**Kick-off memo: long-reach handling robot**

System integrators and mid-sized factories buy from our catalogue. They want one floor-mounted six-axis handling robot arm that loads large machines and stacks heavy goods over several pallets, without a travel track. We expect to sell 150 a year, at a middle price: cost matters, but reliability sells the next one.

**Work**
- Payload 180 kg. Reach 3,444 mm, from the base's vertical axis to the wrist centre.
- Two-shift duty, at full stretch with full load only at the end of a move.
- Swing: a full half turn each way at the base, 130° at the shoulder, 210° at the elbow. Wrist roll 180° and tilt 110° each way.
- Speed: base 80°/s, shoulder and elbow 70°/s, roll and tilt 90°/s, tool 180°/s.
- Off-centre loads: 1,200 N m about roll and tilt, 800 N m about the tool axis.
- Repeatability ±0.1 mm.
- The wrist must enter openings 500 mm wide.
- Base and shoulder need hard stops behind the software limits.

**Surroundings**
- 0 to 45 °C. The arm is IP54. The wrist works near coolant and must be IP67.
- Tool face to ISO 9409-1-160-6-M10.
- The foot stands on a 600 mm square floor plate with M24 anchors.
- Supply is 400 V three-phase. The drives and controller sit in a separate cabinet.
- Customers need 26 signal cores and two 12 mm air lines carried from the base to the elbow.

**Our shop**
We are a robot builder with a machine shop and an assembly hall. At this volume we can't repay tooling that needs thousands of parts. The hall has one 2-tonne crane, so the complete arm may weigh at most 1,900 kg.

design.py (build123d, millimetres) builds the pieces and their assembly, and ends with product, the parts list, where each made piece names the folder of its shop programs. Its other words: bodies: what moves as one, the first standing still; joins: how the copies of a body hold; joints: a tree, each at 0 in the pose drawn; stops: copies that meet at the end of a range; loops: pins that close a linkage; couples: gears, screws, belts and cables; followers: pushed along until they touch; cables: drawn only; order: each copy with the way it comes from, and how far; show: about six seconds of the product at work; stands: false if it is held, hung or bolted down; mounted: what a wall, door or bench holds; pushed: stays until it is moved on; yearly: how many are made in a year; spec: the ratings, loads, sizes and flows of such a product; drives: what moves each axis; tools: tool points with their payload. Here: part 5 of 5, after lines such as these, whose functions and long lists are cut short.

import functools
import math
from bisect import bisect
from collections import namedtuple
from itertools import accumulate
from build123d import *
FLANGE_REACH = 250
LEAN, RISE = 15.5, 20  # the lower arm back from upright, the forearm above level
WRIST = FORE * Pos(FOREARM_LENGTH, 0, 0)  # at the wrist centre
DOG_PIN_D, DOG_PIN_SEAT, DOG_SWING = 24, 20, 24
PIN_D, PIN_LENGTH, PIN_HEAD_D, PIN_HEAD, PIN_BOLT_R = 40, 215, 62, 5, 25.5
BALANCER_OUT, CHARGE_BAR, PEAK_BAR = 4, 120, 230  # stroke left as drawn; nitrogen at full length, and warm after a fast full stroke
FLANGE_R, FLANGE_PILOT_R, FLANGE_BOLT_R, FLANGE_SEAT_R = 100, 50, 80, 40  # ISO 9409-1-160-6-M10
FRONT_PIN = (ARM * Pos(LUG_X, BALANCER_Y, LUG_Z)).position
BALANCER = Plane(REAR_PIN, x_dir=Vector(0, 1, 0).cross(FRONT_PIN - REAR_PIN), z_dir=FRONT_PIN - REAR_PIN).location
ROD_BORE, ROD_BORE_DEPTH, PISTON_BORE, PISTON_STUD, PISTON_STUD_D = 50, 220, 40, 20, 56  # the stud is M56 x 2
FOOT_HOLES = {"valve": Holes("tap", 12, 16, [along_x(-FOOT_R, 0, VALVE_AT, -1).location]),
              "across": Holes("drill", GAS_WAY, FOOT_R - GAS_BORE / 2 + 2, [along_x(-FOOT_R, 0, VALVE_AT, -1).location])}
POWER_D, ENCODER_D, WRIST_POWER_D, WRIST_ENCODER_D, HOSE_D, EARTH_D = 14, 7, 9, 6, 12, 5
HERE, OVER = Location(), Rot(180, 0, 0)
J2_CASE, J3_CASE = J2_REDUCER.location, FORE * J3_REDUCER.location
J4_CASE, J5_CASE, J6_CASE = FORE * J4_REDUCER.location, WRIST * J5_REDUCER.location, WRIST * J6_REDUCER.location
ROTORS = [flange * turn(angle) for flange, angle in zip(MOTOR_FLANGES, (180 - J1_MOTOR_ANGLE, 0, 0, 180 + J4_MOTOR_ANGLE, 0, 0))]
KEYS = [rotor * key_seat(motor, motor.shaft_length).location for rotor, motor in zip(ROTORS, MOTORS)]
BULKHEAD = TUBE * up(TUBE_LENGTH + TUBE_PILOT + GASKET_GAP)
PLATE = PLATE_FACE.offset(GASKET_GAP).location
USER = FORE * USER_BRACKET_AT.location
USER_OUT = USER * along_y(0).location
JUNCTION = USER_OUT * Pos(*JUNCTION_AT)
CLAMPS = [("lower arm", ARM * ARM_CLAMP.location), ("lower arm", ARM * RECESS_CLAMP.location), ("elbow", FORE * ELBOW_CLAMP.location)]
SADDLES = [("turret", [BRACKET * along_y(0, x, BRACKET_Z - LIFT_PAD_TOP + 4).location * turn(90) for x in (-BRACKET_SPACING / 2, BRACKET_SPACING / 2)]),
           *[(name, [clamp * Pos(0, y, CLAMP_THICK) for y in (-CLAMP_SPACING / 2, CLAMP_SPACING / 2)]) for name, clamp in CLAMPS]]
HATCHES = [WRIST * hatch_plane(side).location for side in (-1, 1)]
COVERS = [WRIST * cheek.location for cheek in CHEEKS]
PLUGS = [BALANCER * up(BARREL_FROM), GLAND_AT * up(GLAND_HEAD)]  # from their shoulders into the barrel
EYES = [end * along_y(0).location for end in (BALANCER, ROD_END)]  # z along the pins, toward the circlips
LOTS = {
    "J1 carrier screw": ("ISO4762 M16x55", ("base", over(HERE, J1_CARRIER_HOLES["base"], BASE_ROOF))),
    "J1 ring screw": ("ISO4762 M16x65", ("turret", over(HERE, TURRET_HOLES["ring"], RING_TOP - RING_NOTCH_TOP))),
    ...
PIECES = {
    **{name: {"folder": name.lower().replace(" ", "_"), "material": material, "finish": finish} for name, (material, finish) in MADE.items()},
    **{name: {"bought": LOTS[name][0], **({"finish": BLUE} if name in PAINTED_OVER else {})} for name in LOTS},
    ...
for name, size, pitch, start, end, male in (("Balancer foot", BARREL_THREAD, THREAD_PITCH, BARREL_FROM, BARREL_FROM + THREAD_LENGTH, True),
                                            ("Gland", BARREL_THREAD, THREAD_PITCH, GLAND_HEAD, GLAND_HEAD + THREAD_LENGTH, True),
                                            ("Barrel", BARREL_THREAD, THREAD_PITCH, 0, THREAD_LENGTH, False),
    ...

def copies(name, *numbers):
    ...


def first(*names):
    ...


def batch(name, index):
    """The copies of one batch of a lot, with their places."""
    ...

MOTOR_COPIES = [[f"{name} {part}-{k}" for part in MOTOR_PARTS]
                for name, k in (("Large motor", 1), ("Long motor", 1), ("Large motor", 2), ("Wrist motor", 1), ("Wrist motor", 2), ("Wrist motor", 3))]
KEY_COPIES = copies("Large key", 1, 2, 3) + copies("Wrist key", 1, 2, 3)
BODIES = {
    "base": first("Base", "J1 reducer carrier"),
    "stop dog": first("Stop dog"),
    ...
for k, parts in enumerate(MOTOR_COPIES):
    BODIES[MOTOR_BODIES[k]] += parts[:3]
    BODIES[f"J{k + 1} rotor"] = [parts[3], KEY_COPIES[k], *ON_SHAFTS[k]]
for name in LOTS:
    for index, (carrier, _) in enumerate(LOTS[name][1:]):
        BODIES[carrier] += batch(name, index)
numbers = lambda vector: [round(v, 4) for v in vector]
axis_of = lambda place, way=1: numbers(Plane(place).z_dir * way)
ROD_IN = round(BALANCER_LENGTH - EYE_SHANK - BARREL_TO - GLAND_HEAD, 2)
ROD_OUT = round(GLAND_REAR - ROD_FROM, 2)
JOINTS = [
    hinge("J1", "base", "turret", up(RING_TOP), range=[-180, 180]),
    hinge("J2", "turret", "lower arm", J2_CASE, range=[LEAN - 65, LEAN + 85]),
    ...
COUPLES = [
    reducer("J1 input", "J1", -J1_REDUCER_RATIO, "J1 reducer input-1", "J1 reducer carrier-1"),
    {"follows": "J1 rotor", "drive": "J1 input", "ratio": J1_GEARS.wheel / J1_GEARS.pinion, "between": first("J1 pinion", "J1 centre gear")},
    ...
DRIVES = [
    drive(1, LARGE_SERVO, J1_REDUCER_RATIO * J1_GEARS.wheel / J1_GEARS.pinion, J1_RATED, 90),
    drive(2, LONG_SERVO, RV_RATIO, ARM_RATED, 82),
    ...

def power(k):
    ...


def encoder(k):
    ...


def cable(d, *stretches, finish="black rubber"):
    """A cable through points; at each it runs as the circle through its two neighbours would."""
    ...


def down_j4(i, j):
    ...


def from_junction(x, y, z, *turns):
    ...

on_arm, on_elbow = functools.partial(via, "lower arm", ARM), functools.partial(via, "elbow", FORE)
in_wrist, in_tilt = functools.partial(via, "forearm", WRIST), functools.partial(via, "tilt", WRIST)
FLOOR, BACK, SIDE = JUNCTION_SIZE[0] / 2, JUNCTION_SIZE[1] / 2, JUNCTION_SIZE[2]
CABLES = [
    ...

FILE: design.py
    cable(WRIST_POWER_D, from_junction(FLOOR, -14, 8, 0, 90, 0), on_elbow((204, 83, 22), (200, 41, 9)),
          down_j4(1, 1), in_wrist((-600, 20, 6), (-450, 36, 0)), power(4)),
    cable(WRIST_ENCODER_D, from_junction(FLOOR, -14, 22, 0, 90, 0), on_elbow((208, 96, 8), (200, 44, -10)),
          down_j4(1, -1), in_wrist((-600, -8, -14), (-440, -52, -4)), encoder(4)),
    cable(WRIST_POWER_D, from_junction(FLOOR, 4, 8, 0, 90, 0), on_elbow((186, 79, 21), (176, 24, 12)), down_j4(-1, 1),
          in_wrist((-600, -24, 16), (-430, -70, 24), (-335, -96, 26), (-270, -128, 28), (-180, -154, 34), (-68, -162, 18), (-18, -171, 60), (38, -173, 46)),
          in_tilt((35, -164, 3), (2, -136, -11)), power(5)),
    cable(WRIST_ENCODER_D, from_junction(FLOOR, 4, 22, 0, 90, 0), on_elbow((186, 92, 6), (176, 28, -10)), down_j4(-1, -1),
          in_wrist((-600, -30, -8), (-430, -76, -18), (-335, -98, -16), (-270, -128, -10), (-180, -154, 0), (-83, -162, 3), (-45, -166, -33), (-1, -169, -49)),
          in_tilt((18, -164, -28), (13, -142, -4), (0, -107, -7), (-11, -82, -6), (-38, -72, -4), (-68, -72, -2), (-89, -62, 0)), encoder(5)),
]


# ---------------------------------------------------------------- order of assembly
def put(names, place, way=1, travel=None):
    """Copies that come in along the z axis of a place."""
    return {"put": [names] if isinstance(names, str) else list(names), "from": axis_of(place, way), **({"travel": travel} if travel else {})}


def fit(name, index=0, way=1):
    """The steps that put in a batch of standard parts, each along its own axis."""
    steps = {}
    for copy, place in batch(name, index).items():
        steps.setdefault(tuple(axis_of(place, way)), []).append(copy)
    standard, _, length = LOTS[name][0].partition("x")
    travel = 70 if standard.startswith("ORING") else float(length or 12) + 2
    return [{"put": names, "from": list(side), "travel": travel} for side, names in steps.items()]


def fit_sideways(name, index, lift, aside):
    """Screws that come in from the side, and then along their axis."""
    steps = {}
    for copy, place in batch(name, index).items():
        steps.setdefault((tuple(axis_of(place, lift)), tuple(numbers(aside(place.position)))), []).append(copy)
    return [{"put": names, "path": [list(move) for move in path]} for path, names in steps.items()]


def group(name, place, way, travel, *steps):
    """Steps done aside, and the step that brings in what they built."""
    return [{"group": name, "steps": list(steps)}, put("@" + name, place, way, travel)]


def start(*names):
    return {"put": list(names)}

def motor_steps(k, *more):
    """A motor with its key, its O-ring and what sits on its shaft goes in along the shaft."""
    o_ring_steps = fit("Large motor O-ring", k) if k < 3 else fit("Wrist motor O-ring", k // 5) if k != 4 else []
    return group(f"J{k + 1} motor", ROTORS[k], -1 if k != 4 else 1, 260, start(*MOTOR_COPIES[k]), put(KEY_COPIES[k], KEYS[k], 1, 12), *o_ring_steps, *more)


def arm_drive(k, case):
    """The reducer and the motor of J2 (0) or J3 (1)."""
    parts = [f"Arm reducer {part}-{k + 1}" for part in ("case", "output", "input")]
    return [*group(f"J{k + 2} reducer", case, -1, 250, start(*parts), *fit("Case O-ring", k)),
            *fit("Case screw", k), *motor_steps(k + 1), *fit("Large motor screw", k + 1)]


def eye_steps(k):
    return [put([f"Eye bearing inner ring-{k + 1}", f"Eye bearing outer ring-{k + 1}"], EYES[k], 1, 50), put(f"Circlip-{k + 1}", EYES[k], 1, 20),
            put(f"Eye spacer-{2 * k + 1}", EYES[k], 1, 20), put(f"Eye spacer-{2 * k + 2}", EYES[k], -1, 20)]


def saddle_steps(k):
    return [put(copies("Saddle", 2 * k + 1, 2 * k + 2), SADDLES[k][1][0], 1, 10), *fit("Saddle screw", k)]


def air_steps(k, face):
    return [put(copies("Air fitting", k, k + 1), face, 1, 30), put(copies("Air fitting nut", k, k + 1), face, -1, 25)]


nearest_side = lambda at: Vector(0, math.copysign(400, at.Y), 0)
BALANCER_STEPS = [
    start("Barrel-1"),
    *group("foot", BALANCER, -1, 60, start("Balancer foot-1"), put("Back-up ring-1", PLUGS[0], 1, 20), *fit("Barrel O-ring", 0),
           put("Charging valve-1", BALANCER * FOOT_HOLES["valve"].places[0], 1, 15), *eye_steps(0)),
    *group("plunger", BALANCER, 1, 160, start("Rod-1"), put("Piston-1", BALANCER, -1, PISTON_STUD + 5),
           *group("gland", BALANCER, 1, 300, start("Gland-1"), put("Rod seal-1", BALANCER, 1, 40), put("Wiper-1", BALANCER, 1, 10),
                  put("Back-up ring-2", PLUGS[1], 1, 35), *fit("Barrel O-ring", 1))),
    put("Rod guard-1", BALANCER, 1, 320),
    *group("rod eye", BALANCER, 1, 60, start("Rod eye-1"), *eye_steps(1)), *fit("Guard screw"),
]
ELBOW_STEPS = [
    start("Elbow housing-1"), *fit("Drum plug"), put("J4 lip seal-1", J4_CASE, 1, 180),
    *group("J4 reducer", J4_CASE, 1, 160, start(*first("J4 reducer case", "J4 reducer output", "J4 reducer input")),
           put("J4 centre gear-1", J4_CASE, -1, 12), *fit("J4 gear screw"), *fit("J4 O-ring")),
    *fit("J4 case screw"), *fit("J4 sleeve O-ring"), put("J4 sleeve-1", J4_CASE, 1, 300), *fit("Sleeve screw", 1),
    *motor_steps(3, put("J4 pinion-1", ROTORS[3], 1, 55), put("Shaft washer-1", ROTORS[3], 1, 5), *fit("Shaft screw", 0)), *fit("Wrist motor screw", 0),
    *arm_drive(1, J3_CASE), *fit("Grease plug", 2),
]
TILT_STEPS = [
    start("Tilt body-1"), *fit("Wrist dowel", 0),
    *group("J6 drive", J6_CASE, 1, 300, start(*first("J6 reducer case", "J6 reducer output", "J6 reducer input")),
           *fit("J6 O-ring"), *motor_steps(5), *fit("Wrist motor screw", 1)),
    *fit("J6 case screw"), put("Lid gasket-1", J6_CASE, -1, 5), put("Tilt lid-1", J6_CASE, -1, 5), *fit("Lid screw"),
]
WRIST_STEPS = [
    start("Wrist housing-1"), *fit("Cheek plug"), put("Tilt lip seal-1", J5_CASE, -1, 60), *group("tilt body", J6_CASE, 1, 280, *TILT_STEPS),
    *group("J5 reducer", J5_CASE, 1, 110, start(*first("J5 reducer case", "J5 reducer output", "J5 reducer input")), *fit("J5 O-ring")),
    *fit("J5 case screw"), *fit("J5 output screw"),
    *group("trunnion", J5_CASE, -1, 60, start("Trunnion-1"), put(first("Tilt bearing inner ring", "Tilt bearing outer ring"), J5_CASE, 1, 45),
           put("Bearing spacer-1", J5_CASE, 1, 25)),
    *fit("Trunnion screw"), put("Cable cartridge-1", J5_CASE, -1, 20), *fit("Cartridge screw"),
    *motor_steps(4, put("Motor plate-1", J5_CASE, 1, 60), *fit("J5 motor screw")), *fit("Motor plate washer"), *fit("Motor plate screw"),
    put("Wrist key-4", KEYS[4], 1, 8), put("Reducer pulley-1", J5_CASE, 1, 30), put("Shaft washer-2", J5_CASE, 1, 5), *fit("Shaft screw", 2),
    put("Motor pulley-1", J5_CASE, 1, 55), put("Belt-1", J5_CASE, 1, 30), put("Pulley flange-1", J5_CASE, 1, 5), *fit("Shaft screw", 1),
]
PLATE_STEPS = [
    start("Connector plate-1"), *fit("Standoff", way=-1), put(first("Power inlet", "Encoder socket", "User socket"), PLATE, 1, 30),
    *fit("Socket screw", 0), *air_steps(1, PLATE),
    *fit("Earth bolt"), put("Earth lug-1", PLATE, -1, 12), *fit("Earth nut"),
    put("Battery board-1", PLATE, -1, 10), *fit("Board screw"),
]
ORDER = [
    start("Base-1"), *fit("Large dowel", 0), *fit("Grease plug", 0),
    *group("J1 reducer", HERE, 1, 30, start(*first("J1 reducer case", "J1 reducer carrier", "J1 reducer input")), *fit("J1 sleeve O-ring"), *fit("Port O-ring"),
           put("J1 sleeve-1", HERE, -1, 240), *fit("Sleeve screw", 0),
           put("J1 centre gear-1", HERE, 1, 80), *fit("J1 gear screw"), *fit("J1 O-ring")),
    *fit("J1 carrier screw"), put("Base lid-1", HERE, -1, 10), *fit("Base lid screw"),
    *group("turret", HERE, 1, 200, start("Turret-1"), put("J1 lip seal-1", HERE, -1, 100), put("Stop peg-1", HERE, -1, 25), *fit("Peg screw")),
    *fit_sideways("J1 ring screw", 0, 112, nearest_side),
    put("Stop dog-1", HERE, 1, 40), put("Dog pin-1", HERE, 1, 65), *fit("Dog screw"),
    *motor_steps(0, *group("J1 pinion", ROTORS[0], 1, 55, start("J1 pinion-1"),
                           put(first("Pinion bearing inner ring", "Pinion bearing outer ring"), ROTORS[0], 1, 80)), *fit("J1 pinion screw")),
    *fit("Large motor screw", 0),
    *arm_drive(0, J2_CASE), *fit("Grease plug", 1), put(copies("Buffer", 1, 2), J2_CASE, -1, 20), *fit("Buffer screw"),
    *group("lower arm", J2_CASE, -1, 80, start("Lower arm-1"), *fit("Large dowel", 1)), *fit_sideways("Arm screw", 0, 100, lambda at: Vector(-380, 0, 0)),
    *group("elbow", J3_CASE, 1, 60, *ELBOW_STEPS), *fit("Arm screw", 1),
    *group("forearm tube", J4_CASE, 1, 30, start("Forearm tube-1"), *fit("Tube dowel"), *fit("Tube O-ring")), *fit_sideways("Tube screw", 0, 50, nearest_side),
    put("Bulkhead gasket-1", BULKHEAD, 1, 5),
    *group("bulkhead", BULKHEAD, 1, 20, start("Bulkhead-1"), put("Cable entry-1", BULKHEAD, 1, 15), put("Cable entry nut-1", BULKHEAD, -1, 12)),
    *fit("Bulkhead screw"),
    *group("wrist", J4_CASE, 1, 45, *WRIST_STEPS, *fit("Wrist O-ring")), *fit_sideways("Tube screw", 1, 50, nearest_side),
    *group("tool flange", J6_CASE, 1, 20, start("Tool flange-1"), *fit("Wrist dowel", 1)), *fit("Flange screw"),
    {"group": "balancer", "steps": BALANCER_STEPS}, {"put": ["@balancer"], "path": [[0, 0, 115], numbers(Plane(BALANCER).z_dir * -600)]},
    put(copies("Balancer pin", 1, 2), J2_CASE, -1, PIN_LENGTH + 5), *fit("Pin screw", 0), *fit("Pin screw", 1),
    put("Conduit bracket-1", HERE, 1, 10), *fit("Bracket screw", 0),
    *[step for k, (_, clamp) in enumerate(CLAMPS) for step in (put(f"Clamp plate-{k + 1}", clamp, 1, 20), *fit("Clamp screw", k))],
    put("User bracket-1", USER, 1, 20), *fit("Bracket screw", 1), put("Junction box-1", JUNCTION, 1, 60), *fit("Junction screw"),
    put("User socket-2", USER_OUT, 1, 20), *fit("Socket screw", 1), *air_steps(3, USER_OUT),
    *[step for k in range(len(SADDLES)) for step in saddle_steps(k)],
    put("Earth lug-2", PLATE, 1, 140), *fit("Earth screw"),
    put("Plate gasket-1", PLATE, 1, 5), *group("connector plate", PLATE, 1, 40, *PLATE_STEPS), *fit("Plate screw"),
    *[put(f"{name}-{k + 1}", places[k], 1, 35) for name, places in (("Cover gasket", COVERS), ("Oval cover", COVERS), ("Hatch gasket", HATCHES), ("Hatch", HATCHES))
      for k in (0, 1)],
    *fit("Cover screw"), *fit("Hatch screw"),
]
# Seals are drawn at the size of their seats
# Each diamond pin is pressed in with its lands square to the line from its pilot's centre.
PRESSED = [("J1 lip seal-1", "Turret-1"), ("J4 lip seal-1", "Elbow housing-1"), ("Tilt lip seal-1", "Wrist housing-1"), ("Wiper-1", "Gland-1"),
           ("Tilt bearing inner ring-1", "Trunnion-1"), ("Pinion bearing inner ring-1", "J1 pinion-1"),
           *[(copy, "Connector plate-1") for copy in batch("Standoff", 0)], *[(copy, "Lower arm-1") for copy in batch("Large dowel", 1)],
           *[(copy, "Forearm tube-1") for copy in batch("Tube dowel", 0)], ("Large dowel-1", "Base-1"),
           ("Wrist dowel-1", "Tilt body-1"), ("Wrist dowel-2", "Tool flange-1")]


def pose(j1, j2, j3, j4, j6, seconds):
    return {"move": {"J1": j1, "J2": j2, "J3": j3, "J4": j4, "J5": -90 - RISE + j2 - j3, "J6": j6}, "seconds": seconds}


product = {
    "name": "Six-axis handling robot",
    "yearly": 150,
    "pieces": PIECES,
    "bodies": BODIES,
    "joins": [[*pair, "press"] for pair in PRESSED],
    "joints": JOINTS,
    "stops": [*[{"joint": "stop dog", "at": side * DOG_SWING, "between": first("Stop dog", "Base")} for side in (1, -1)],
              {"joint": "balancer stroke", "at": -ROD_IN, "between": first("Rod eye", "Gland")},
              {"joint": "balancer stroke", "at": ROD_OUT, "between": first("Piston", "Gland")}],
    "loops": [{"between": ["rod", "lower arm"], "at": numbers(FRONT_PIN), "axis": [0, 1, 0]}],
    "couples": COUPLES,
    "followers": [{"joint": "stop dog", "between": first("Stop dog", "Stop peg"), "pushed": True}],
    "drives": DRIVES,
    "tools": [{"on": "Tool flange-1", "at": numbers((WRIST * Pos(FLANGE_REACH, 0, 0)).position), "payload_kg": 180}],
    "cables": CABLES,
    "order": ORDER,
    "show": [pose(-45, 55, 0, 0, -180, 1.4), pose(-45, 25, 0, 0, -180, 0.6), pose(70, 30, -5, 0, 90, 1.6), pose(70, 60, 5, 0, 180, 0.7),
             {"move": {"J1": 25, "J2": 10, "J3": 10, "J4": 90, "J5": 45, "J6": 90}, "seconds": 1.4}, {"move": {f"J{k}": 0 for k in range(1, 7)}, "seconds": 1.1}],
    "spec": {"grams": 1670000, "volts": 400, "ip": 54, "mates": [["Tool flange-1", f"PCD {2 * FLANGE_BOLT_R}"]], "loads": [{"in": "Barrel-1", "bar": PEAK_BAR}]},
    "stands": False,
    "mounted": ["Base-1"],
}
